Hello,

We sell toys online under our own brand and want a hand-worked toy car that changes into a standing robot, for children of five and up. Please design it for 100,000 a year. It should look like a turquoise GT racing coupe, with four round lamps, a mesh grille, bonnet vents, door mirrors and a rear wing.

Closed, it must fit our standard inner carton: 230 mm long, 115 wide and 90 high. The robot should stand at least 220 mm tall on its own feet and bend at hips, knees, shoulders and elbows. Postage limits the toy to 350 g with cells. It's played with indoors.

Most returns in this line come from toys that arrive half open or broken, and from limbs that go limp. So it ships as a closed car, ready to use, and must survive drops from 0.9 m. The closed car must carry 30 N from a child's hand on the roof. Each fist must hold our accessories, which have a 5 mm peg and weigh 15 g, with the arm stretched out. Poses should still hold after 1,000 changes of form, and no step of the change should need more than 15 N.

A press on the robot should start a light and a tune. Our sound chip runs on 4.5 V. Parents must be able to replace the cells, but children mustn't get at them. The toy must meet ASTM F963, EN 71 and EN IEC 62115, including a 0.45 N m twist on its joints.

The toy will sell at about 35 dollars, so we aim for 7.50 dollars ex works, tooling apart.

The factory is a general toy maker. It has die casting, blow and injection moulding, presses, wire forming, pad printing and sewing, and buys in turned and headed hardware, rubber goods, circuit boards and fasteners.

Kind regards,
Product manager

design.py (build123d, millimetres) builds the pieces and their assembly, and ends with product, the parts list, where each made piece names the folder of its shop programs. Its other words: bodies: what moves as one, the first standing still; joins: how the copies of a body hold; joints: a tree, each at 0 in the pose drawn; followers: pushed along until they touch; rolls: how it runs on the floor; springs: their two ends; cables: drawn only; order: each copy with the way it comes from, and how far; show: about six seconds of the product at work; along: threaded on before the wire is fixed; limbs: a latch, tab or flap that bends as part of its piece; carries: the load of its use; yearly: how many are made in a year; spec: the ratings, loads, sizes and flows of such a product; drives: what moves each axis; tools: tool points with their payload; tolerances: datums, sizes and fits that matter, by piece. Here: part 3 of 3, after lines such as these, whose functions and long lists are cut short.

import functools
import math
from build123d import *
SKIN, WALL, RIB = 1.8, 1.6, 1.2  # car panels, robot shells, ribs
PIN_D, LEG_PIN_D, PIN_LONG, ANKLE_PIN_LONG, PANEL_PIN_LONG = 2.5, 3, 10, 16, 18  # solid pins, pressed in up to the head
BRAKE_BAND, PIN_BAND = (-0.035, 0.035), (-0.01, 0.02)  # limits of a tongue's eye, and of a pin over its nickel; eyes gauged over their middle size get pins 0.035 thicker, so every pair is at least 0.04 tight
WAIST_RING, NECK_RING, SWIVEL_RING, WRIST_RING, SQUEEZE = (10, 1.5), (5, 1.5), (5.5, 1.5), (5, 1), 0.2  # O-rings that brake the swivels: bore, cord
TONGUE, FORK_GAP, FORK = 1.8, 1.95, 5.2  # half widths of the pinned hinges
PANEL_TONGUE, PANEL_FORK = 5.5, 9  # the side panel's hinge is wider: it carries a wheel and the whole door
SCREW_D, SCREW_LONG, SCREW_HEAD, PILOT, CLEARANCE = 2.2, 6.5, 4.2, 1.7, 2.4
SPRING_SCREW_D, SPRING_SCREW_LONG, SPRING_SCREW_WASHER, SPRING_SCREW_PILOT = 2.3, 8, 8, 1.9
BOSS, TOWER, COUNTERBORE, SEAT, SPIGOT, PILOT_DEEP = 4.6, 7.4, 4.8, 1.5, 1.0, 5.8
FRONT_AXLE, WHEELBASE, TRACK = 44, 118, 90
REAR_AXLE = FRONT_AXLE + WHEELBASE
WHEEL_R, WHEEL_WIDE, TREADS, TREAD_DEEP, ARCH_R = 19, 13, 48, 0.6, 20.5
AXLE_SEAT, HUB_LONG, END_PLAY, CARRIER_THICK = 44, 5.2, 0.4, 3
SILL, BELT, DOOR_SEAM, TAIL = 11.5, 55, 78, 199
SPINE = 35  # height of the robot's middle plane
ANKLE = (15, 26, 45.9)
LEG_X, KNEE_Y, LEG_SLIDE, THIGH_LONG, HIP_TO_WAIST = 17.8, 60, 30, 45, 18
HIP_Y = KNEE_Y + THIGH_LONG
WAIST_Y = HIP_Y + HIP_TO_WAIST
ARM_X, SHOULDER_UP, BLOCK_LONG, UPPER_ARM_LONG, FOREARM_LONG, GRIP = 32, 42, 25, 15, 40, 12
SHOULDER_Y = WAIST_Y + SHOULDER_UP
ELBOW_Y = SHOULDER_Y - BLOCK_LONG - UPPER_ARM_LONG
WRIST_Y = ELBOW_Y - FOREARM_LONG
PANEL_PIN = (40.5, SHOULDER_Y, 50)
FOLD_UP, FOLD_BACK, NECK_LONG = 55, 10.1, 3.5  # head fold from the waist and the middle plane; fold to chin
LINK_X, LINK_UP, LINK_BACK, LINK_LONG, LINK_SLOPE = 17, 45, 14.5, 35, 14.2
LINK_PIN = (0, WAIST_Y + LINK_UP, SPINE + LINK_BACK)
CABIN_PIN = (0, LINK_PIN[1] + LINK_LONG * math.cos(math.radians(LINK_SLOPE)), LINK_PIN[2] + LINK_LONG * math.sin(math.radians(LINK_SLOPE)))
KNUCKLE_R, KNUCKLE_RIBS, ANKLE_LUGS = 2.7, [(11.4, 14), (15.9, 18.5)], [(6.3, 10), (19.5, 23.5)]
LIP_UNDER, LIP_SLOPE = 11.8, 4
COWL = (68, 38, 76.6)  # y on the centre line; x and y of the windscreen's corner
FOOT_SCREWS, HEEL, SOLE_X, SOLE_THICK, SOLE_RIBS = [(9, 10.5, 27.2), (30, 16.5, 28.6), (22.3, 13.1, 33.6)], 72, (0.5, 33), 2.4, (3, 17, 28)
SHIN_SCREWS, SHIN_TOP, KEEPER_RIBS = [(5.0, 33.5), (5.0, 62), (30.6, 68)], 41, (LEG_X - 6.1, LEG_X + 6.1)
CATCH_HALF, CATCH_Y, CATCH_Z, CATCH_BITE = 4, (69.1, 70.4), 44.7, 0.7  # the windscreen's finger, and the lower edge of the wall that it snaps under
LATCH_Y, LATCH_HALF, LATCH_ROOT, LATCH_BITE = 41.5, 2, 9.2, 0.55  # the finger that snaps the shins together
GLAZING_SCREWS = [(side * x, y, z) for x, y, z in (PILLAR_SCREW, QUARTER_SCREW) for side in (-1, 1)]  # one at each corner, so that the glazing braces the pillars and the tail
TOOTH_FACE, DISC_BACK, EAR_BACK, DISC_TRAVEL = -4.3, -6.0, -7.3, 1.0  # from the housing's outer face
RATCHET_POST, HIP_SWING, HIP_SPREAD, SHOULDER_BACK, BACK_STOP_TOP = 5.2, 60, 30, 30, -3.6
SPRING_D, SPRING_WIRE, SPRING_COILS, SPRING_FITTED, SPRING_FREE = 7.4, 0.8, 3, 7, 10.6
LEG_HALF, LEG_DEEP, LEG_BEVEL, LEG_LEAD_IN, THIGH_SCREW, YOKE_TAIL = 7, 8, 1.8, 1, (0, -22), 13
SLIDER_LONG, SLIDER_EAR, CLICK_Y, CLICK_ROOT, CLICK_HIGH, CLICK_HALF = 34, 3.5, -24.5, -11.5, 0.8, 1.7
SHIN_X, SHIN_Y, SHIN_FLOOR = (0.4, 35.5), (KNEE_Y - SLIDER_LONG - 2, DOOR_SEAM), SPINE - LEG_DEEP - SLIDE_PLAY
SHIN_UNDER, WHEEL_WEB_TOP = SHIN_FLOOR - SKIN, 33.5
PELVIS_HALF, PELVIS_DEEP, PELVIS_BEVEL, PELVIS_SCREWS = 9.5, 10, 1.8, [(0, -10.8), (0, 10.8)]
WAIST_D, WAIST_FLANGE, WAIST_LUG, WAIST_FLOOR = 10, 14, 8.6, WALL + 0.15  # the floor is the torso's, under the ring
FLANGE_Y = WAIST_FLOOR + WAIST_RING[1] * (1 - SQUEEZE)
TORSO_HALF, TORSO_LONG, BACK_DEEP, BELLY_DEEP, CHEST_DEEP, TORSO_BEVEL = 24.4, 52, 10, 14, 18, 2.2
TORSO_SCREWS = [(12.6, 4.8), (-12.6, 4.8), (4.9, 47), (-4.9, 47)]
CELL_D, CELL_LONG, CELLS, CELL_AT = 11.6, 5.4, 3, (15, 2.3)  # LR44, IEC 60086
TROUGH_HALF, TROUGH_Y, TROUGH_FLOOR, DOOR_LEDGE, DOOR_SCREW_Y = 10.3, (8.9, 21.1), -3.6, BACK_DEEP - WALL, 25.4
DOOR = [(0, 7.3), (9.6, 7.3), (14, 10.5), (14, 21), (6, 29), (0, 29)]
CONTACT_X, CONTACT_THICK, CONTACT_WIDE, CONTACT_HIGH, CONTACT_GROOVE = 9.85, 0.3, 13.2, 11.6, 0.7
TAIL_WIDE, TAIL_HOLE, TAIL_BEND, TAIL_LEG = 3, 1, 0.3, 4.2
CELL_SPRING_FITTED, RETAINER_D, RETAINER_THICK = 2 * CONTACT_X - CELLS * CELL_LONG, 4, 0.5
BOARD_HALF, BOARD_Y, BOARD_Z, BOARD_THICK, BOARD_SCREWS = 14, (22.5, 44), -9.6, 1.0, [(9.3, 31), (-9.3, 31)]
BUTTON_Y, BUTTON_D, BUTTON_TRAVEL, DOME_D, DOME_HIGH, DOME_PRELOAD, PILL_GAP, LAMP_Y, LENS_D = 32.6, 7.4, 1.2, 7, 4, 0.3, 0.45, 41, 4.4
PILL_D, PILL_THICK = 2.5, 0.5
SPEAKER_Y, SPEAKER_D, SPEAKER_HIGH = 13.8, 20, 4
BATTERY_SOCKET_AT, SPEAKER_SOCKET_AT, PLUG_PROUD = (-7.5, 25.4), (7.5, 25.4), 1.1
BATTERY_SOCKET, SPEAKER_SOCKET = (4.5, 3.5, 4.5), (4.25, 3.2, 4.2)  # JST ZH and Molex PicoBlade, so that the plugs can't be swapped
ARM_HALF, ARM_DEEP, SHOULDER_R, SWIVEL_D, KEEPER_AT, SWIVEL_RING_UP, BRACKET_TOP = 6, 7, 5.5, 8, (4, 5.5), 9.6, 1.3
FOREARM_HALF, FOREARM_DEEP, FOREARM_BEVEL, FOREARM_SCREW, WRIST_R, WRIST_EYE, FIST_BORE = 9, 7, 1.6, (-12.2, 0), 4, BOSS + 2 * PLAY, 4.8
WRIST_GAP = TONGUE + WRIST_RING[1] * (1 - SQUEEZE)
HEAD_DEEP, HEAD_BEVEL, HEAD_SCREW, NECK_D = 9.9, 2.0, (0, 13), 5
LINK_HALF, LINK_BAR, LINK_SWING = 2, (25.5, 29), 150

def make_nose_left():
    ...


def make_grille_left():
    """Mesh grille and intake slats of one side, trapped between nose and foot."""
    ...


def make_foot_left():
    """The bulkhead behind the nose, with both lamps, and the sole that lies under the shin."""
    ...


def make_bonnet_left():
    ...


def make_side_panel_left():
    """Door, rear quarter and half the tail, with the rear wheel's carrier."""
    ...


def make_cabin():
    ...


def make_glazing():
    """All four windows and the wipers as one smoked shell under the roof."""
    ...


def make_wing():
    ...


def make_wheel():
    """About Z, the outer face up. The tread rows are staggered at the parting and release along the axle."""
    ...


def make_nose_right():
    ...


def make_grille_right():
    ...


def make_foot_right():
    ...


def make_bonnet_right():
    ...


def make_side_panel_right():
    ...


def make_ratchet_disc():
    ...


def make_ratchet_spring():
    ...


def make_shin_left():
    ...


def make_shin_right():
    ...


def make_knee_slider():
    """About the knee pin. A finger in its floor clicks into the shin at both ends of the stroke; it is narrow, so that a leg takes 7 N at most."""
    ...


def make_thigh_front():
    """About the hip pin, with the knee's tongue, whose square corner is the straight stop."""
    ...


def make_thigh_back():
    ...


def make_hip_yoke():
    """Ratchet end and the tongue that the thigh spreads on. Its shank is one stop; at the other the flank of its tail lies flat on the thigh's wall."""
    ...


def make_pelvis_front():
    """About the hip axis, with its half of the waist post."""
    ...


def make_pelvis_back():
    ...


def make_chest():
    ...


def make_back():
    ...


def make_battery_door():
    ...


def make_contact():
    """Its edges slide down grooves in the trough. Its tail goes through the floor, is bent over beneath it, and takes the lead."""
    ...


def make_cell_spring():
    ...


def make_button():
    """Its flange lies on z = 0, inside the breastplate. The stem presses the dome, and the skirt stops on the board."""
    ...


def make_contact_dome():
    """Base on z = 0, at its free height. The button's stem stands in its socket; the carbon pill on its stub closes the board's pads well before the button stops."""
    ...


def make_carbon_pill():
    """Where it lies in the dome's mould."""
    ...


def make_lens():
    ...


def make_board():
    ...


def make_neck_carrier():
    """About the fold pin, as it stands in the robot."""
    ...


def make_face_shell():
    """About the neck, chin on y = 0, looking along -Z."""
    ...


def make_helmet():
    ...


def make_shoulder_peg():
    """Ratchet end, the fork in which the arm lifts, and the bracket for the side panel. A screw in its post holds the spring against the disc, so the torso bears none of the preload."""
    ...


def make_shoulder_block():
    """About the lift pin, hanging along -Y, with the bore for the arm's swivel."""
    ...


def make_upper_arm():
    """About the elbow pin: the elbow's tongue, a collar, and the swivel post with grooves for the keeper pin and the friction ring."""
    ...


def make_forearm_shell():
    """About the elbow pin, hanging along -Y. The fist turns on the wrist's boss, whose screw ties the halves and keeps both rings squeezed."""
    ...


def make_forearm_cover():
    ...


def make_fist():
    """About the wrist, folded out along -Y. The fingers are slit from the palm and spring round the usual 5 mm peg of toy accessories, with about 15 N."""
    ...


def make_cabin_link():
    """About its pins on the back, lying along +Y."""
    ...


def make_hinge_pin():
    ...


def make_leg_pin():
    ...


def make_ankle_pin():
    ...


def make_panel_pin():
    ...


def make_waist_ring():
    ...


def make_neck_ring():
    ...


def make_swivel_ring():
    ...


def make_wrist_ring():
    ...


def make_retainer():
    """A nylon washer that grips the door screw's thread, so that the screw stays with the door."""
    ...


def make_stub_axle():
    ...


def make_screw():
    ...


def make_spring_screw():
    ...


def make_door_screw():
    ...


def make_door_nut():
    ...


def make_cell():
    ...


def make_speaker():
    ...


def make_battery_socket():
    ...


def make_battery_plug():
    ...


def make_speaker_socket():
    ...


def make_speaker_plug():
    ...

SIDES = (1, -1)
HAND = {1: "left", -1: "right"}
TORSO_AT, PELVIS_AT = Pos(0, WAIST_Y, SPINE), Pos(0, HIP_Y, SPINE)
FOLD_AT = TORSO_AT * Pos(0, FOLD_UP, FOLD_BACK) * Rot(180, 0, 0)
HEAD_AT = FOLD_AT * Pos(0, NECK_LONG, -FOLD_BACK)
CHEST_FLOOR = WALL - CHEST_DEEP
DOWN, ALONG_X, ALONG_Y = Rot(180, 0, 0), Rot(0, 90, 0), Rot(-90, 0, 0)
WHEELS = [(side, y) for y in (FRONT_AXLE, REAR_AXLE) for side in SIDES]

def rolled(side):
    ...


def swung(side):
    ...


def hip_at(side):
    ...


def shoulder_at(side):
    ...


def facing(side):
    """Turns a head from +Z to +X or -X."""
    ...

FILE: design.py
BOARD_TOP = TORSO_AT * Pos(0, 0, BOARD_Z + BOARD_THICK)
PINS, LEG_PINS = {"fold": FOLD_AT * Pos(FORK, 0, 0) * ALONG_X}, {}
SCREWS = {"pelvis": [PELVIS_AT * Pos(*at, -SPIGOT - SEAT) * DOWN for at in PELVIS_SCREWS],
          "torso": [TORSO_AT * Pos(*at, SPIGOT + SEAT) for at in TORSO_SCREWS],
          "board": [TORSO_AT * Pos(*at, BOARD_Z + BOARD_THICK) for at in BOARD_SCREWS],
          "head": [HEAD_AT * Pos(*HEAD_SCREW, SPIGOT + SEAT)],
          "glazing": [Pos(x, y, z - SEAT) * DOWN for x, y, z in GLAZING_SCREWS]}
for side, hand in HAND.items():
    LEG_PINS |= {f"{hand} knee": Pos(side * LEG_X + FORK, KNEE_Y, SPINE) * ALONG_X, f"{hand} hip": Pos(side * LEG_X, HIP_Y, SPINE - FORK) * DOWN}
    PINS |= {f"{hand} lift": Pos(side * ARM_X, SHOULDER_Y, SPINE - FORK) * DOWN,
             f"{hand} keeper": Pos(side * (ARM_X - ARM_HALF + 0.04), SHOULDER_Y - BLOCK_LONG + KEEPER_AT[1], SPINE + side * KEEPER_AT[0]) * facing(-side),
             f"{hand} elbow": Pos(side * ARM_X - FORK, ELBOW_Y, SPINE) * facing(-1),
             f"{hand} link": Pos(side * (LINK_X + FORK), *LINK_PIN[1:]) * facing(side),
             f"{hand} cabin": Pos(side * (LINK_X + FORK), *CABIN_PIN[1:]) * facing(side)}
    SCREWS |= {f"{hand} foot": [Pos(side * x, y + SEAT, z) * ALONG_Y for x, y, z in FOOT_SCREWS],
               f"{hand} shin": [Pos(side * x, y, SHIN_TOP - SEAT) * DOWN for x, y in SHIN_SCREWS],
               f"{hand} thigh": [Pos(side * LEG_X, HIP_Y + THIGH_SCREW[1], SPINE - SPIGOT - SEAT) * DOWN],
               f"{hand} forearm": [Pos(side * ARM_X - SPIGOT - SEAT, ELBOW_Y + FOREARM_SCREW[0], SPINE) * Rot(0, -90, 0)]}
SCREWS |= {f"{hand} wrist": [Pos(side * ARM_X - WRIST_GAP - SPIGOT - SEAT, WRIST_Y, SPINE) * facing(-1)] for side, hand in HAND.items()}

if __name__ == "__main__":
    wheel, axle, hinge_pin, ankle_pin, screw = make_wheel(), make_stub_axle(), make_hinge_pin(), make_ankle_pin(), make_screw()
    slider, thigh_front, thigh_back, yoke = make_knee_slider(), make_thigh_front(), make_thigh_back(), make_hip_yoke()
    disc, spring, peg, shoulder_block = make_ratchet_disc(), make_ratchet_spring(), make_shoulder_peg(), make_shoulder_block()
    upper_arm, forearm_shell, forearm_cover, fist = make_upper_arm(), make_forearm_shell(), make_forearm_cover(), make_fist()
    contact, cell, leg_pin, swivel_ring, wrist_ring = make_contact(), make_cell(), make_leg_pin(), make_swivel_ring(), make_wrist_ring()
    panel_pin, spring_screw = make_panel_pin(), make_spring_screw()
    assembly = Compound(children=[
        Pos() * make_nose_left(),  # Left nose-1
        Pos() * make_nose_right(),  # Right nose-1
        Pos() * make_grille_left(),  # Left grille-1
        Pos() * make_grille_right(),  # Right grille-1
        Pos() * make_foot_left(),  # Left foot-1
        Pos() * make_foot_right(),  # Right foot-1
        Pos() * make_bonnet_left(),  # Left bonnet-1
        Pos() * make_bonnet_right(),  # Right bonnet-1
        Pos() * make_shin_left(),  # Left shin-1
        Pos() * make_shin_right(),  # Right shin-1
        Pos() * make_side_panel_left(),  # Left side panel-1
        Pos() * make_side_panel_right(),  # Right side panel-1
        Pos() * make_cabin(),  # Cabin-1
        Pos() * make_glazing(),  # Glazing-1
        Pos() * make_wing(),  # Wing-1
        Pos(*LINK_PIN) * Rot(LINK_SLOPE, 0, 0) * make_cabin_link(),  # Cabin link-1
        *[Pos(side * TRACK / 2, y, WHEEL_R) * Rot(0, side * 90, 0) * wheel for side, y in WHEELS],  # Wheel
        *[Pos(side * (AXLE_SEAT + END_PLAY + HUB_LONG), y, WHEEL_R) * Rot(0, side * 90, 0) * axle for side, y in WHEELS],  # Stub axle
        *[Pos(side * LEG_X, KNEE_Y, SPINE) * slider for side in SIDES],  # Knee slider
        *[Pos(side * LEG_X, HIP_Y, SPINE) * thigh_front for side in SIDES],  # Thigh front
        *[Pos(side * LEG_X, HIP_Y, SPINE) * thigh_back for side in SIDES],  # Thigh back
        *[hip_at(side) * yoke for side in SIDES],  # Hip yoke
        PELVIS_AT * make_pelvis_front(),  # Pelvis front-1
        PELVIS_AT * make_pelvis_back(),  # Pelvis back-1
        *[at(side) * disc for at in (hip_at, shoulder_at) for side in SIDES],  # Ratchet disc
        *[at * Pos(DISC_BACK, 0, 0) * Rot(0, -90, 0) * spring for at in (hip_at(1), shoulder_at(1), shoulder_at(-1))],  # Ratchet spring
        *[shoulder_at(side) * Pos(DISC_BACK - SPRING_FITTED, 0, 0) * facing(-1) * spring_screw for side in SIDES],  # Spring screw
        TORSO_AT * make_chest(),  # Chest-1
        TORSO_AT * make_back(),  # Back-1
        TORSO_AT * make_battery_door(),  # Battery door-1
        TORSO_AT * Pos(0, DOOR_SCREW_Y, BACK_DEEP) * make_door_screw(),  # Door screw-1

        TORSO_AT * Pos(0, DOOR_SCREW_Y, 5) * make_door_nut(),  # Door nut-1
        TORSO_AT * Pos(0, DOOR_SCREW_Y, DOOR_LEDGE - RETAINER_THICK) * make_retainer(),  # Screw retainer-1
        *[TORSO_AT * Pos(side * CONTACT_X, CELL_AT[0], TROUGH_FLOOR) * swung(-side) * Rot(0, -90, 0) * contact for side in SIDES],  # Contact
        TORSO_AT * Pos(CONTACT_X - CELL_SPRING_FITTED, *CELL_AT) * ALONG_X * make_cell_spring(),  # Cell spring-1
        *[TORSO_AT * Pos(k * CELL_LONG - CONTACT_X, *CELL_AT) * ALONG_X * cell for k in range(CELLS)],  # Cell
        TORSO_AT * Pos(0, 0, BOARD_Z) * make_board(),  # Sound board-1
        BOARD_TOP * Pos(*BATTERY_SOCKET_AT) * make_battery_socket(),  # Battery socket-1
        BOARD_TOP * Pos(*BATTERY_SOCKET_AT) * make_battery_plug(),  # Battery plug-1
        BOARD_TOP * Pos(*SPEAKER_SOCKET_AT) * make_speaker_socket(),  # Speaker socket-1
        BOARD_TOP * Pos(*SPEAKER_SOCKET_AT) * make_speaker_plug(),  # Speaker plug-1
        TORSO_AT * Pos(0, BUTTON_Y, CHEST_FLOOR) * make_button(),  # Button-1
        TORSO_AT * Pos(0, BUTTON_Y, BOARD_Z) * DOWN * make_contact_dome(),  # Contact dome-1
        TORSO_AT * Pos(0, BUTTON_Y, BOARD_Z) * DOWN * make_carbon_pill(),  # Carbon pill-1
        TORSO_AT * Pos(0, LAMP_Y, CHEST_FLOOR) * make_lens(),  # Lens-1
        TORSO_AT * Pos(0, SPEAKER_Y, WALL - BELLY_DEEP) * make_speaker(),  # Speaker-1
        FOLD_AT * make_neck_carrier(),  # Neck carrier-1
        HEAD_AT * make_face_shell(),  # Face-1
        HEAD_AT * make_helmet(),  # Helmet-1
        *[shoulder_at(side) * peg for side in SIDES],  # Shoulder peg
        *[Pos(side * ARM_X, SHOULDER_Y, SPINE) * rolled(side) * shoulder_block for side in SIDES],  # Shoulder block
        *[Pos(side * ARM_X, ELBOW_Y, SPINE) * upper_arm for side in SIDES],  # Upper arm
        *[Pos(side * ARM_X, ELBOW_Y, SPINE) * forearm_shell for side in SIDES],  # Forearm shell
        *[Pos(side * ARM_X, ELBOW_Y, SPINE) * forearm_cover for side in SIDES],  # Forearm cover
        *[Pos(side * ARM_X, WRIST_Y, SPINE) * DOWN * fist for side in SIDES],  # Fist
        *[Pos(side * ANKLE_LUGS[0][0], *ANKLE[1:]) * facing(-side) * ankle_pin for side in SIDES],  # Ankle pin
        *[Pos(side * PANEL_PIN[0], PANEL_PIN[1] - PANEL_FORK, PANEL_PIN[2]) * Rot(90, 0, 0) * panel_pin for side in SIDES],  # Panel pin
        TORSO_AT * Pos(0, (WAIST_FLOOR + FLANGE_Y) / 2, 0) * ALONG_Y * make_waist_ring(),  # Waist ring-1
        HEAD_AT * Pos(0, WALL + 0.05 + NECK_RING[1] * (1 - SQUEEZE) / 2, 0) * ALONG_Y * make_neck_ring(),  # Neck ring-1
        *[Pos(side * ARM_X, ELBOW_Y + UPPER_ARM_LONG + SWIVEL_RING_UP, SPINE) * ALONG_Y * swivel_ring for side in SIDES],  # Swivel ring
        *[Pos(side * ARM_X + hand * (TONGUE + WRIST_GAP) / 2, WRIST_Y, SPINE) * ALONG_X * wrist_ring for side in SIDES for hand in SIDES],  # Wrist ring
        *[at * leg_pin for at in LEG_PINS.values()],  # Leg pin
        *[at * hinge_pin for at in PINS.values()],  # Hinge pin
        *[at * screw for places in SCREWS.values() for at in places],  # Screw
    ])


# ---------------------------------------------------------------- the product
TURQUOISE, ORANGE, GREY, BLACK = "#0fa6c8 plastic", "#d08a1c plastic", "#b9bcc4 plastic", "#101012 plastic"
POM = "acetal (POM)"
MADE = {
    (TURQUOISE, "tough ABS"): ["Left nose", "Right nose", "Left bonnet", "Right bonnet"],  # the tough grades meet at the ankle and hip spread stops, and bend rather than splinter
    (TURQUOISE, "ABS"): ["Left side panel", "Right side panel", "Cabin", "Wing", "Chest", "Back", "Battery door", "Face", "Helmet", "Forearm shell", "Forearm cover"],
    (ORANGE, "ABS"): ["Left foot", "Right foot", "Left shin", "Right shin", "Pelvis front", "Pelvis back", "Shoulder block", "Fist", "Button", "Cabin link"],
    (GREY, "tough ABS"): ["Thigh front", "Thigh back"],
    (BLACK, "ABS"): ["Left grille", "Right grille", "Wheel"],
    (GREY, "tough " + POM): ["Hip yoke"],
    (GREY, POM): ["Knee slider", "Ratchet disc", "Shoulder peg", "Upper arm", "Neck carrier"],
    ("#4a4653 plastic", "PC"): ["Glazing"],
    ("clear", "PC"): ["Lens"],
    ("grey rubber", "silicone"): ["Contact dome"],
    ("nickel", "cold-heading steel C10C"): ["Stub axle", "Hinge pin", "Leg pin", "Ankle pin", "Panel pin"],
    ("spring steel", "spring steel"): ["Ratchet spring"],
    ("nickel", "spring steel"): ["Cell spring"],
    ("nickel", "brass C260"): ["Contact"],
    ("green", "FR4"): ["Sound board"],
}
pieces = {name: {"folder": name.lower().replace(" ", "_"), "material": material, "finish": finish} for (finish, material), names in MADE.items() for name in names}
pieces |= {"Screw": {"bought": f"TAPPING {SCREW_D}x{SCREW_LONG}"}, "Door screw": {"bought": "ISO7045 M2x6"}, "Door nut": {"bought": "ISO4032 M2"},
           "Cell": {"bought": "LR44 alkaline button cell 1.5 V 150 mAh", "finish": "nickel", "material": "steel", "grams": 1.9},
           "Speaker": {"bought": "speaker 20 mm 32 ohm 0.5 W", "finish": "zinc steel", "material": "steel", "grams": 2.4},
           "Screw retainer": {"bought": "captive screw retaining washer M2", "finish": "white plastic", "material": "PA6", "grams": 0.01}}
pieces["Contact"]["set"] = True
pieces |= {"Spring screw": {"bought": f"washer-head tapping screw PWB {SPRING_SCREW_D}x{SPRING_SCREW_LONG}, washer {SPRING_SCREW_WASHER} mm", "finish": "zinc steel", "material": "steel", "grams": 0.5,
                            "threads": [{"male": True, "d": SPRING_SCREW_D, "pitch": -0.8, "from": [0, 0, 0], "to": [0, 0, -SPRING_SCREW_LONG]}]},
           "Carbon pill": {"bought": f"conductive carbon pill for keypads {PILL_D} x {PILL_THICK}, under 100 ohm", "finish": "black rubber", "material": "silicone", "grams": 0.003}}
pieces |= {name: {"bought": bought, "finish": "white plastic", "material": "PA6", "grams": 0.05} for name, bought in (
    ("Battery socket", "JST ZH header B2B-ZR, 2 poles, 1 A"), ("Battery plug", "JST ZH plug ZHR-2, 2 poles, 1 A, with 30 AWG leads"),
    ("Speaker socket", "Molex PicoBlade header 53047-0210, 2 poles, 1 A"), ("Speaker plug", "Molex PicoBlade plug 51021-0200, 2 poles, 1 A, with 30 AWG leads"))}
pieces |= {f"{name} ring": {"bought": "ORING {}x{}".format(*size)} for name, size in (("Waist", WAIST_RING), ("Neck", NECK_RING), ("Swivel", SWIVEL_RING), ("Wrist", WRIST_RING))}

pin_at = {place: f"Hinge pin-{k + 1}" for k, place in enumerate(PINS)} | {place: f"Leg pin-{k + 1}" for k, place in enumerate(LEG_PINS)}
pin_at |= {f"{hand} panel": f"Panel pin-{k + 1}" for k, hand in enumerate(HAND.values())}
screw_places = [place for place, copies in SCREWS.items() for _ in copies]
screws_at = {place: [f"Screw-{k + 1}" for k, other in enumerate(screw_places) if other == place] for place in SCREWS}

# Poses that must be reached before a joint is free. Both legs are first drawn out together, which frees the doors;
# the peg and the finger between the shins let one leg slide alone only once the legs are parted, and that is the pose listed for each slide
CABIN_OPEN = {"cabin": 100}
CABIN_CLEAR = {"cabin": 160, "cabin link": 150}
LEGS_OUT = CABIN_OPEN | {"left slide": LEG_SLIDE, "right slide": LEG_SLIDE}
PANELS_OPEN = LEGS_OUT | {"left panel": 90, "right panel": 90}
ARMS_OUT = PANELS_OPEN | {"left lift": 90, "right lift": 90}
LEGS_APART = ARMS_OUT | {"left spread": 4, "right spread": 4}


def hinge(name, on, moves, at, axis, span=None, holds=None, after=None):
    joint = {"name": name, "type": "hinge", "on": on, "moves": moves, "at": list(at), "axis": list(axis), "range": span, "holds_by": holds}
    if after:
        joint |= {"after": {other: value for other, value in after.items() if other != name}, "lifted": True}
    return {key: value for key, value in joint.items() if value}


def slide(name, on, moves, at, axis, span, holds=None, after=None):
    return hinge(name, on, moves, at, axis, span, holds, after) | {"type": "slide"}


def from_the_foot(joint):
    """The same joint seen from its other link: the robot is counted from its left foot, on which it stands up."""
    return joint | {"on": joint["moves"], "moves": joint["on"], "axis": [-v for v in joint["axis"]]}


def put(copies, way=None, travel=None, **more):
    return {"put": [copies] if isinstance(copies, str) else copies} | ({"from": list(way), "travel": travel} if way else {}) | more


# Each pinned hinge is braked by its pin, which the tongue's eye grips and turns on; the knurl keeps the pin in the cheek under its head
bodies = {"left foot": [], "pelvis": ["Pelvis front-1", "Pelvis back-1", "Ratchet spring-1", "Waist ring-1", *screws_at["pelvis"]],
          "torso": ["Chest-1", "Back-1", "Battery door-1", "Door screw-1", "Door nut-1", "Screw retainer-1", "Contact-1", "Contact-2", "Cell spring-1", "Cell-1", "Cell-2", "Cell-3", "Sound board-1", "Contact dome-1", "Lens-1", "Speaker-1",
                    "Carbon pill-1", "Battery socket-1", "Battery plug-1", "Speaker socket-1", "Speaker plug-1", pin_at["fold"], pin_at["left link"], pin_at["right link"], *screws_at["torso"], *screws_at["board"]],
          "button": ["Button-1"], "neck": ["Neck carrier-1", "Neck ring-1"], "head": ["Face-1", "Helmet-1", *screws_at["head"]], "link": ["Cabin link-1"],
          "cabin": ["Cabin-1", "Glazing-1", "Wing-1", pin_at["left cabin"], pin_at["right cabin"], *screws_at["glazing"]]}
fold = (0, WAIST_Y + FOLD_UP, SPINE + FOLD_BACK)
joints = [
    hinge("waist", "pelvis", "torso", (0, WAIST_Y, SPINE), (0, -1, 0), [0, 180], ["Waist ring-1", "Back-1"], ARMS_OUT),
    hinge("head fold", "torso", "neck", fold, (-1, 0, 0), [0, 180], [pin_at["fold"], "Neck carrier-1"], PANELS_OPEN | CABIN_CLEAR),
    hinge("neck", "neck", "head", (0, fold[1] - NECK_LONG, fold[2] + FOLD_BACK), (0, 1, 0), None, ["Neck ring-1", "Face-1"], PANELS_OPEN | CABIN_CLEAR | {"head fold": 180}),
    hinge("cabin link", "torso", "link", LINK_PIN, (1, 0, 0), [0, LINK_SWING], [pin_at["left link"], "Cabin link-1"], CABIN_CLEAR),
    hinge("cabin", "link", "cabin", CABIN_PIN, (-1, 0, 0), [0, 173.5], [pin_at["left cabin"], "Cabin link-1"]),  # it ends where the wing meets the tail, and goes further once the link is raised
    slide("button", "torso", "button", (0, WAIST_Y + BUTTON_Y, SPINE + CHEST_FLOOR), (0, 0, 1), [0, BUTTON_TRAVEL]),
]
joins = [["Wing-1", "Cabin-1", "glue"], ["Lens-1", "Chest-1", "glue"], ["Door nut-1", "Back-1", "glue"], ["Cell spring-1", "Contact-1", "solder"], ["Speaker-1", "Chest-1", "glue"], [pin_at["fold"], "Back-1", "press"],
         ["Contact dome-1", "Carbon pill-1", "overmould"], ["Contact-1", "Back-1", "stake"], ["Contact-2", "Back-1", "stake"]]
joins += [join for name in ("Battery", "Speaker") for join in ([f"{name} socket-1", "Sound board-1", "solder"], [f"{name} plug-1", f"{name} socket-1", "press"])]
limbs = [{"name": "cabin catch", "of": "Glazing-1", "box": [[-CATCH_HALF - 0.5, COWL[0] - 1, CATCH_Z - 4], [CATCH_HALF + 0.5, CATCH_Y[1] + 0.5, BELT - 0.1]], "at": [0, sum(CATCH_Y) / 2, BELT - 0.1], "axis": [1, 0, 0], "range": [0, 4.2]},
         {"name": "shin latch", "of": "Left shin-1", "box": [[-7, LATCH_Y - LATCH_HALF - 0.5, SHIN_UNDER - 0.5], [LATCH_ROOT - 0.4, LATCH_Y + LATCH_HALF + 0.5, SHIN_FLOOR + 1.5]],
          "at": [LATCH_ROOT - 0.4, LATCH_Y, SHIN_UNDER + SKIN / 2], "axis": [0, -1, 0], "range": [0, 3.2]}]
followers = [{"joint": "cabin catch", "between": ["cabin catch", "Left bonnet-1"], "toward": -1}, {"joint": "shin latch", "between": ["shin latch", "Right shin-1"], "toward": -1}]
tools, groups = [], []
springs = [{"copy": "Ratchet spring-1", "from": ["left hip disc", [SPRING_FITTED / 2, HIP_Y, SPINE]], "to": ["right hip disc", [-SPRING_FITTED / 2, HIP_Y, SPINE]]},
           {"copy": "Contact dome-1", "from": ["torso", [0, WAIST_Y + BUTTON_Y, SPINE + BOARD_Z]], "to": ["button", [0, WAIST_Y + BUTTON_Y, SPINE + BOARD_Z - DOME_HIGH]]}]
for n, (side, hand) in enumerate(HAND.items(), 1):
    Hand, leg_x, arm_x, out, inward = hand.title(), side * LEG_X, side * ARM_X, (side, 0, 0), (-side, 0, 0)
    nose, grille, foot, bonnet, shin, panel = (f"{Hand} {name}-1" for name in ("nose", "grille", "foot", "bonnet", "shin", "side panel"))
    pin_of, wrist_rings = lambda name: pin_at[f"{hand} {name}"], [f"Wrist ring-{2 * n - 1}", f"Wrist ring-{2 * n}"]
    forearm_screws = screws_at[f"{hand} forearm"] + screws_at[f"{hand} wrist"]
    bodies |= {f"{hand} foot": [nose, grille, foot, *screws_at[f"{hand} foot"]],
               f"{hand} shin": [shin, bonnet, f"Ankle pin-{n}", f"Stub axle-{n}", *screws_at[f"{hand} shin"]],
               f"{hand} front wheel": [f"Wheel-{n}"],
               f"{hand} slider": [f"Knee slider-{n}", pin_of("knee")],
               f"{hand} thigh": [f"Thigh front-{n}", f"Thigh back-{n}", pin_of("hip"), *screws_at[f"{hand} thigh"]],
               f"{hand} yoke": [f"Hip yoke-{n}"],
               f"{hand} hip disc": [f"Ratchet disc-{n}"],
               f"{hand} shoulder disc": [f"Ratchet disc-{n + 2}"],
               f"{hand} peg": [f"Shoulder peg-{n}", f"Ratchet spring-{n + 1}", f"Spring screw-{n}", pin_of("lift")],
               f"{hand} panel": [panel, f"Stub axle-{n + 2}", pin_of("panel")],
               f"{hand} rear wheel": [f"Wheel-{n + 2}"],
               f"{hand} shoulder": [f"Shoulder block-{n}", pin_of("keeper")],
               f"{hand} upper arm": [f"Upper arm-{n}", f"Swivel ring-{n}"],
               f"{hand} forearm": [f"Forearm shell-{n}", f"Forearm cover-{n}", pin_of("elbow"), *forearm_screws, *wrist_rings],
               f"{hand} fist": [f"Fist-{n}"]}
    leg = [hinge(f"{hand} hip", "pelvis", f"{hand} yoke", (side * PELVIS_HALF, HIP_Y, SPINE), (1, 0, 0), [-HIP_SWING, HIP_SWING], [f"Ratchet disc-{n}", f"Hip yoke-{n}"], LEGS_APART),
           hinge(f"{hand} spread", f"{hand} yoke", f"{hand} thigh", (leg_x, HIP_Y, SPINE), (0, 0, side), [0, HIP_SPREAD], [pin_of("hip"), f"Hip yoke-{n}"], ARMS_OUT),
           hinge(f"{hand} knee", f"{hand} thigh", f"{hand} slider", (leg_x, KNEE_Y, SPINE), (1, 0, 0), [0, 90], [pin_of("knee"), f"Thigh front-{n}"], LEGS_APART),
           slide(f"{hand} slide", f"{hand} slider", f"{hand} shin", (leg_x, KNEE_Y - SLIDER_LONG / 2, SPINE), (0, -1, 0), [0, LEG_SLIDE], [f"Knee slider-{n}", shin], LEGS_APART),
           hinge(f"{hand} ankle", f"{hand} shin", f"{hand} foot", (side * ANKLE[0], *ANKLE[1:]), (-1, 0, 0), [0, 98], [f"Ankle pin-{n}", nose]) | {"lifted": True}]
    joints += [from_the_foot(joint) for joint in leg[::-1]] if side > 0 else leg
    arm_free = PANELS_OPEN | {f"{hand} lift": 45}
    joints += [hinge(f"{hand} front wheel", f"{hand} shin", f"{hand} front wheel", (side * TRACK / 2, FRONT_AXLE, WHEEL_R), (1, 0, 0)),
               slide(f"{hand} hip click", "pelvis", f"{hand} hip disc", (side * (PELVIS_HALF + DISC_BACK), HIP_Y, SPINE), inward, [0, DISC_TRAVEL]),
               slide(f"{hand} shoulder click", "torso", f"{hand} shoulder disc", (side * (TORSO_HALF + DISC_BACK), SHOULDER_Y, SPINE), inward, [0, DISC_TRAVEL]),
               hinge(f"{hand} shoulder", "torso", f"{hand} peg", (side * TORSO_HALF, SHOULDER_Y, SPINE), (1, 0, 0), [-SHOULDER_BACK, 180], [f"Ratchet disc-{n + 2}", f"Shoulder peg-{n}"], PANELS_OPEN | {"cabin link": 70, "cabin": 130}),
               hinge(f"{hand} panel", f"{hand} peg", f"{hand} panel", (side * PANEL_PIN[0], *PANEL_PIN[1:]), (0, -side, 0), [0, 90], [pin_of("panel"), f"Shoulder peg-{n}"], LEGS_OUT),
               hinge(f"{hand} rear wheel", f"{hand} panel", f"{hand} rear wheel", (side * TRACK / 2, REAR_AXLE, WHEEL_R), (1, 0, 0)),
               hinge(f"{hand} lift", f"{hand} peg", f"{hand} shoulder", (arm_x, SHOULDER_Y, SPINE), (0, 0, side), [0, 90], [pin_of("lift"), f"Shoulder block-{n}"], PANELS_OPEN),
               hinge(f"{hand} swivel", f"{hand} shoulder", f"{hand} upper arm", (arm_x, SHOULDER_Y - BLOCK_LONG, SPINE), (0, side, 0), None, [f"Swivel ring-{n}", f"Shoulder block-{n}"], arm_free),
               hinge(f"{hand} elbow", f"{hand} upper arm", f"{hand} forearm", (arm_x, ELBOW_Y, SPINE), (1, 0, 0), [0, 90], [pin_of("elbow"), f"Upper arm-{n}"], arm_free),
               hinge(f"{hand} fist", f"{hand} forearm", f"{hand} fist", (arm_x, WRIST_Y, SPINE), (-1, 0, 0), [0, 180], [wrist_rings[0], f"Fist-{n}"], arm_free)]
    joins += [[pin, piece, "press"] for pin, piece in (
        (f"Ankle pin-{n}", bonnet), (f"Stub axle-{n}", shin), (f"Stub axle-{n + 2}", panel), (pin_of("knee"), f"Knee slider-{n}"), (pin_of("hip"), f"Thigh back-{n}"), (pin_of("lift"), f"Shoulder peg-{n}"),
        (pin_of("keeper"), f"Shoulder block-{n}"), (pin_of("elbow"), f"Forearm cover-{n}"), (pin_of("panel"), panel), (pin_of("link"), "Back-1"), (pin_of("cabin"), "Cabin-1"))]
    seat = side * (TORSO_HALF + DISC_BACK)
    springs.append({"copy": f"Ratchet spring-{n + 1}", "from": [f"{hand} shoulder disc", [seat, SHOULDER_Y, SPINE]], "to": [f"{hand} peg", [seat - side * SPRING_FITTED, SHOULDER_Y, SPINE]]})
    limbs.append({"name": f"{hand} leg click", "of": f"Knee slider-{n}", "box": [[-3.4, CLICK_Y - 2, -LEG_DEEP - 1.4], [3.4, CLICK_ROOT, WALL - LEG_DEEP + 0.3]],
                  "at": [leg_x, KNEE_Y + CLICK_ROOT, SPINE - LEG_DEEP + WALL / 2], "axis": [-1, 0, 0], "range": [0, 4.2]})
    followers += [{"joint": f"{hand} hip click", "between": [f"Ratchet disc-{n}", f"Hip yoke-{n}"], "toward": -1},
                  {"joint": f"{hand} shoulder click", "between": [f"Ratchet disc-{n + 2}", f"Shoulder peg-{n}"], "toward": -1},
                  {"joint": f"{hand} leg click", "between": [f"{hand} leg click", shin], "toward": -1}]
    tools.append({"on": f"Fist-{n}", "at": [arm_x, WRIST_Y + GRIP, SPINE], "payload_kg": 0.015})
    groups += [
        {"group": f"{hand} foot", "steps": [put(nose), put(grille, (0, 1, 0), 30), put(foot, (0, 1, 0), 30), put(screws_at[f"{hand} foot"], (0, 1, 0), 50)]},
        {"group": f"{hand} thigh", "steps": [put(f"Thigh front-{n}"), put(f"Thigh back-{n}", (0, 0, -1), 20), put(screws_at[f"{hand} thigh"], (0, 0, -1), 15),
                                             put(f"Knee slider-{n}", (0, -1, 0), 20), put(pin_of("knee"), (1, 0, 0), 15)]},
        {"group": f"{hand} yoke", "steps": [put(f"Hip yoke-{n}"), put(f"Ratchet disc-{n}", inward, 15)]},
        {"group": f"{hand} leg", "steps": [put(shin), put(f"@{hand} thigh", (0, 0, 1), 20), put(bonnet, (0, 0, 1), 35), put(screws_at[f"{hand} shin"], (0, 0, -1), 25),
                                           put(f"@{hand} foot", path=[[0, -1.5, 0], [0, -30, -30]]), put(f"Ankle pin-{n}", inward, 25),
                                           put(f"Wheel-{n}", out, 20), put(f"Stub axle-{n}", out, 20)]},
        {"group": f"{hand} panel", "steps": [put(panel), put(f"Wheel-{n + 2}", out, 20), put(f"Stub axle-{n + 2}", out, 20)]},
        {"group": f"{hand} upper arm", "steps": [put(f"Upper arm-{n}"), put(f"Swivel ring-{n}", (0, 1, 0), 8)]},
        {"group": f"{hand} peg", "steps": [put(f"Shoulder peg-{n}"), put(f"Ratchet disc-{n + 2}", inward, 15), put(f"Ratchet spring-{n + 1}", inward, 15), put(f"Spring screw-{n}", inward, 15)]},
        {"group": f"{hand} arm", "steps": [put(f"Forearm shell-{n}"), put(wrist_rings[0], (-1, 0, 0), 15), put(f"Fist-{n}", (-1, 0, 0), 15), put(wrist_rings[1], (-1, 0, 0), 15),
                                           put(f"@{hand} upper arm", (-1, 0, 0), 15), put(f"Forearm cover-{n}", (-1, 0, 0), 15), put(forearm_screws, (-1, 0, 0), 15),
                                           put(pin_of("elbow"), (-1, 0, 0), 15), put(f"Shoulder block-{n}", (0, 1, 0), 15), put(pin_of("keeper"), inward, 15), put(f"@{hand} peg", inward, 20),
                                           put(pin_of("lift"), (0, 0, -1), 15)]}]

order = [
    *groups,
    {"group": "legs", "steps": [put("@left leg"), put("@right leg", (-1, 0, 0), 15)]},
    # Each yoke carries its disc on its post, and the spring stands on both posts. Two grippers push the yokes together by their tongues, and lay them in the pelvis
    {"group": "hips", "steps": [put("@left yoke"), put("Ratchet spring-1", (-1, 0, 0), 15), put("@right yoke", (-1, 0, 0), 15)]},
    {"group": "pelvis", "steps": [put("Pelvis front-1"), put("@hips", (0, 0, -1), 20), put("Pelvis back-1", (0, 0, -1), 20), put(screws_at["pelvis"], (0, 0, -1), 15), put("Waist ring-1", (0, 1, 0), 8)]},
    {"group": "dome", "steps": [put("Carbon pill-1"), put("Contact dome-1", (0, 0, -1), 8)]},
    {"group": "board", "steps": [put("Sound board-1"), put(["Battery socket-1", "Speaker socket-1"], (0, 0, 1), 8)]},
    {"group": "chest", "steps": [put("Chest-1"), put(["Lens-1", "Button-1", "Speaker-1"], (0, 0, 1), 25), put("@dome", (0, 0, 1), 20), put("@board", (0, 0, 1), 20), put(screws_at["board"], (0, 0, 1), 20), put("Speaker plug-1", (0, 0, 1), 15)]},
    {"group": "neck", "steps": [put("Neck carrier-1"), put("Neck ring-1", (0, -1, 0), 8)]},
    {"group": "head", "steps": [put("Face-1"), put("@neck", (0, 0, -1), 15), put("Helmet-1", (0, 0, -1), 15), put(screws_at["head"], (0, 0, -1), 15)]},
    {"group": "cabin", "steps": [put("Cabin-1"), put("Glazing-1", (0, 0, -1), 30), put(screws_at["glazing"], (0, 0, -1), 30), put("Wing-1", (0, 0, 1), 15)]},
    {"group": "minus contact", "steps": [put("Contact-1"), put("Cell spring-1", (-1, 0, 0), 8)]},
    {"group": "back", "steps": [put("Back-1"), put("Door nut-1", (0, 0, -1), 15), put(["@minus contact", "Contact-2"], (0, 0, 1), 20), put("Cabin link-1", (0, 0, 1), 20),
                                *(put(pin_at[f"{hand} link"], (side, 0, 0), 15) for side, hand in HAND.items())]},
    put("@chest"), put(["@left arm", "@right arm"], (0, 0, 1), 50), put("@pelvis", (0, 0, 1), 40), put("Battery plug-1", (0, 0, 1), 15), put("@back", (0, 0, 1), 30),
    put(screws_at["torso"], (0, 0, 1), 20), *(put(f"Cell-{k + 1}", (0, 0, 1), 20) for k in range(CELLS)), put("Screw retainer-1", (0, 0, 1), 5),
    put("Battery door-1", (0, 1, 0.6), 6, turn={"at": [0, WAIST_Y + DOOR[0][1], SPINE + DOOR_LEDGE], "axis": [1, 0, 0], "angle": 20}), put("Door screw-1", (0, 0, 1), 15),
    put("@head", (0, 0, 1), 20), put(pin_at["fold"], (1, 0, 0), 30),
    *(step for side, hand in HAND.items() for step in (put(f"@{hand} panel", (side, 0, 0), 60), put(pin_at[f"{hand} panel"], (0, -1, 0), 115))),
    put("@legs", (0, -1, 0), 55), put([pin_at[f"{hand} hip"] for hand in HAND.values()], (0, 0, -1), 40),  # the thighs slide onto the yokes, and the shins onto the doors' tabs
    put("@cabin", (0, 0, 1), 45), *(put(pin_at[f"{hand} cabin"], (side, 0, 0), 30) for side, hand in HAND.items())]

both = lambda **moves: {f"{hand} {name}": value for name, value in moves.items() for hand in HAND.values()}
show = [
    {"move": {"roll": -60}, "seconds": 0.7},
    {"move": both(ankle=90 - LIP_SLOPE), "seconds": 0.9},
    {"move": {"cabin": 100} | both(slide=LEG_SLIDE), "seconds": 0.6},
    {"move": both(panel=90), "seconds": 0.5},
    {"move": both(lift=20, fist=180), "seconds": 0.5},
    {"move": {"waist": 180} | both(ankle=92), "seconds": 0.8},
    {"move": CABIN_CLEAR, "seconds": 0.4},
    {"move": {"head fold": 180}, "seconds": 0.5},
    {"move": {"cabin link": 85, "cabin": 90, "right spread": 8}, "seconds": 0.5},
    {"move": {"right hip": -30, "right knee": 35, "left shoulder": 60, "right shoulder": 30, "neck": 35} | both(elbow=80, swivel=25), "seconds": 0.8},
    {"move": {"button": BUTTON_TRAVEL}, "seconds": 0.2},
    {"move": {"button": 0, "right hip": 0, "right knee": 0, "neck": 0}, "light": True, "seconds": 0.6}]

# Supply: one rail, three LR44 cells, 4.5 V, about 100 mA at the peak of a tune, 3 uA asleep. A red and a black lead run from the contacts to the plug in J1;
# they are 65 mm long or more, so that the back can lie beside the chest while it is plugged in, and are then looped above the board.
# The resettable fuse F1 and the diode D2 guard against a short and against cells put in backward. With 12 ohm in the cells the rail stays above 3 V on a 32 ohm speaker.
# U1 drives the speaker through Q1, the plug in J2 and the two yellow leads, and the lamp D1 through R1. The carbon pill of the button's dome closes SW1, U1's trigger input. No lead crosses a joint.
lead = lambda finish, *points: {"d": 0.8, "finish": finish, "through": [["torso", [x, WAIST_Y + y, SPINE + z], way] for (x, y, z), way in points]}
tail_x, tail_z = CONTACT_X + CONTACT_THICK + TAIL_BEND + TAIL_LEG - TAIL_WIDE / 2, TROUGH_FLOOR - WALL - TAIL_BEND
pole = lambda at, size, offset: ((at[0] + offset, at[1], BOARD_Z + BOARD_THICK + size[2] + PLUG_PROUD), [0, 0, -1])
cables = [lead("red plastic", ((-tail_x, CELL_AT[0], tail_z), [0, 0, 1]), ((-14.5, 20, 2), [0, 1, 0.2]), ((-15, 28, 4), [0, 1, 0]), ((-8, 35.5, 5), [1, 0, 0]), ((4, 35.5, 5), [1, 0, 0]), ((7.5, 32, 4), [0, -1, -0.2]),
               ((4, 28.5, 3), [-1, 0, 0]), ((-4, 28.5, 3), [-1, -0.2, 0]), pole(BATTERY_SOCKET_AT, BATTERY_SOCKET, -0.75)),
          lead("black plastic", ((tail_x, CELL_AT[0], tail_z), [0, 0, 1]), ((14.5, 20, 2), [0, 1, 0.2]), ((15, 28, 2), [0, 1, 0]), ((8, 35, 1), [-1, 0, 0]), ((-7, 35, 1), [-1, 0, 0]), ((-11, 31.5, 1), [0, -1, 0]),
               pole(BATTERY_SOCKET_AT, BATTERY_SOCKET, 0.75))]
cables += [lead("yellow plastic", ((8, SPEAKER_Y - 1.5 * k, WALL - BELLY_DEEP + 2.2), [1, 0, 0.5]), ((16.5 + 0.6 * k, 19, -7.5), [0.1, 1, 0.3]), ((16.5 + 0.6 * k, 24, -3.5), [-0.2, 0.6, 1]), ((12, 25.4, 0.5 + 0.6 * k), [-1, 0, 0]),
                pole(SPEAKER_SOCKET_AT, SPEAKER_SOCKET, -0.6 * k)) for k in (-1, 1)]

# The sizes that set each hinge's friction are held closer than the rest, and gauged
brake_eyes = {f"{hand.title()} nose": [(side * sum(KNUCKLE_RIBS[0]) / 2, *ANKLE[1:])] for side, hand in HAND.items()}
brake_eyes |= {"Thigh front": [(0, -THIGH_LONG, 0)], "Hip yoke": [(LEG_X - PELVIS_HALF, 0, 0)], "Shoulder peg": [(PANEL_PIN[0] - TORSO_HALF, 0, PANEL_PIN[2] - SPINE)],
               "Shoulder block": [(0, 0, 0)], "Upper arm": [(0, 0, 0)], "Neck carrier": [(0, 0, 0)], "Cabin link": [(side * LINK_X, y, 0) for side in SIDES for y in (0, LINK_LONG)]}
tolerances = {name: {"features": [{"at": list(at), "size": list(BRAKE_BAND)} for at in eyes]} for name, eyes in brake_eyes.items()}
tolerances |= {f"{name} pin": {"features": [{"at": [d / 2, 0, -FORK], "size": list(PIN_BAND)}]} for name, d in (("Hinge", PIN_D), ("Ankle", PIN_D), ("Panel", PIN_D), ("Leg", LEG_PIN_D))}

product = {
    "name": "Transforming robot car", "yearly": 100000, "pieces": pieces, "bodies": bodies, "joins": joins, "joints": joints, "followers": followers, "limbs": limbs, "springs": springs, "tools": tools,
    "drives": [],  # the toy has no motor: a child's hand works every axis
    "rolls": {"along": [0, 1, 0], "wheels": [[f"{HAND[side]} {'front' if y == FRONT_AXLE else 'rear'} wheel", f"Wheel-{k + 1}"] for k, (side, y) in enumerate(WHEELS)]},
    "carries": [{"on": ["Cabin-1"], "newtons": 30}],  # a child's hand on the roof of the closed car
    "cables": cables, "order": order, "show": show, "tolerances": tolerances,
    "spec": {"grams": 300, "volts": 4.5},
}
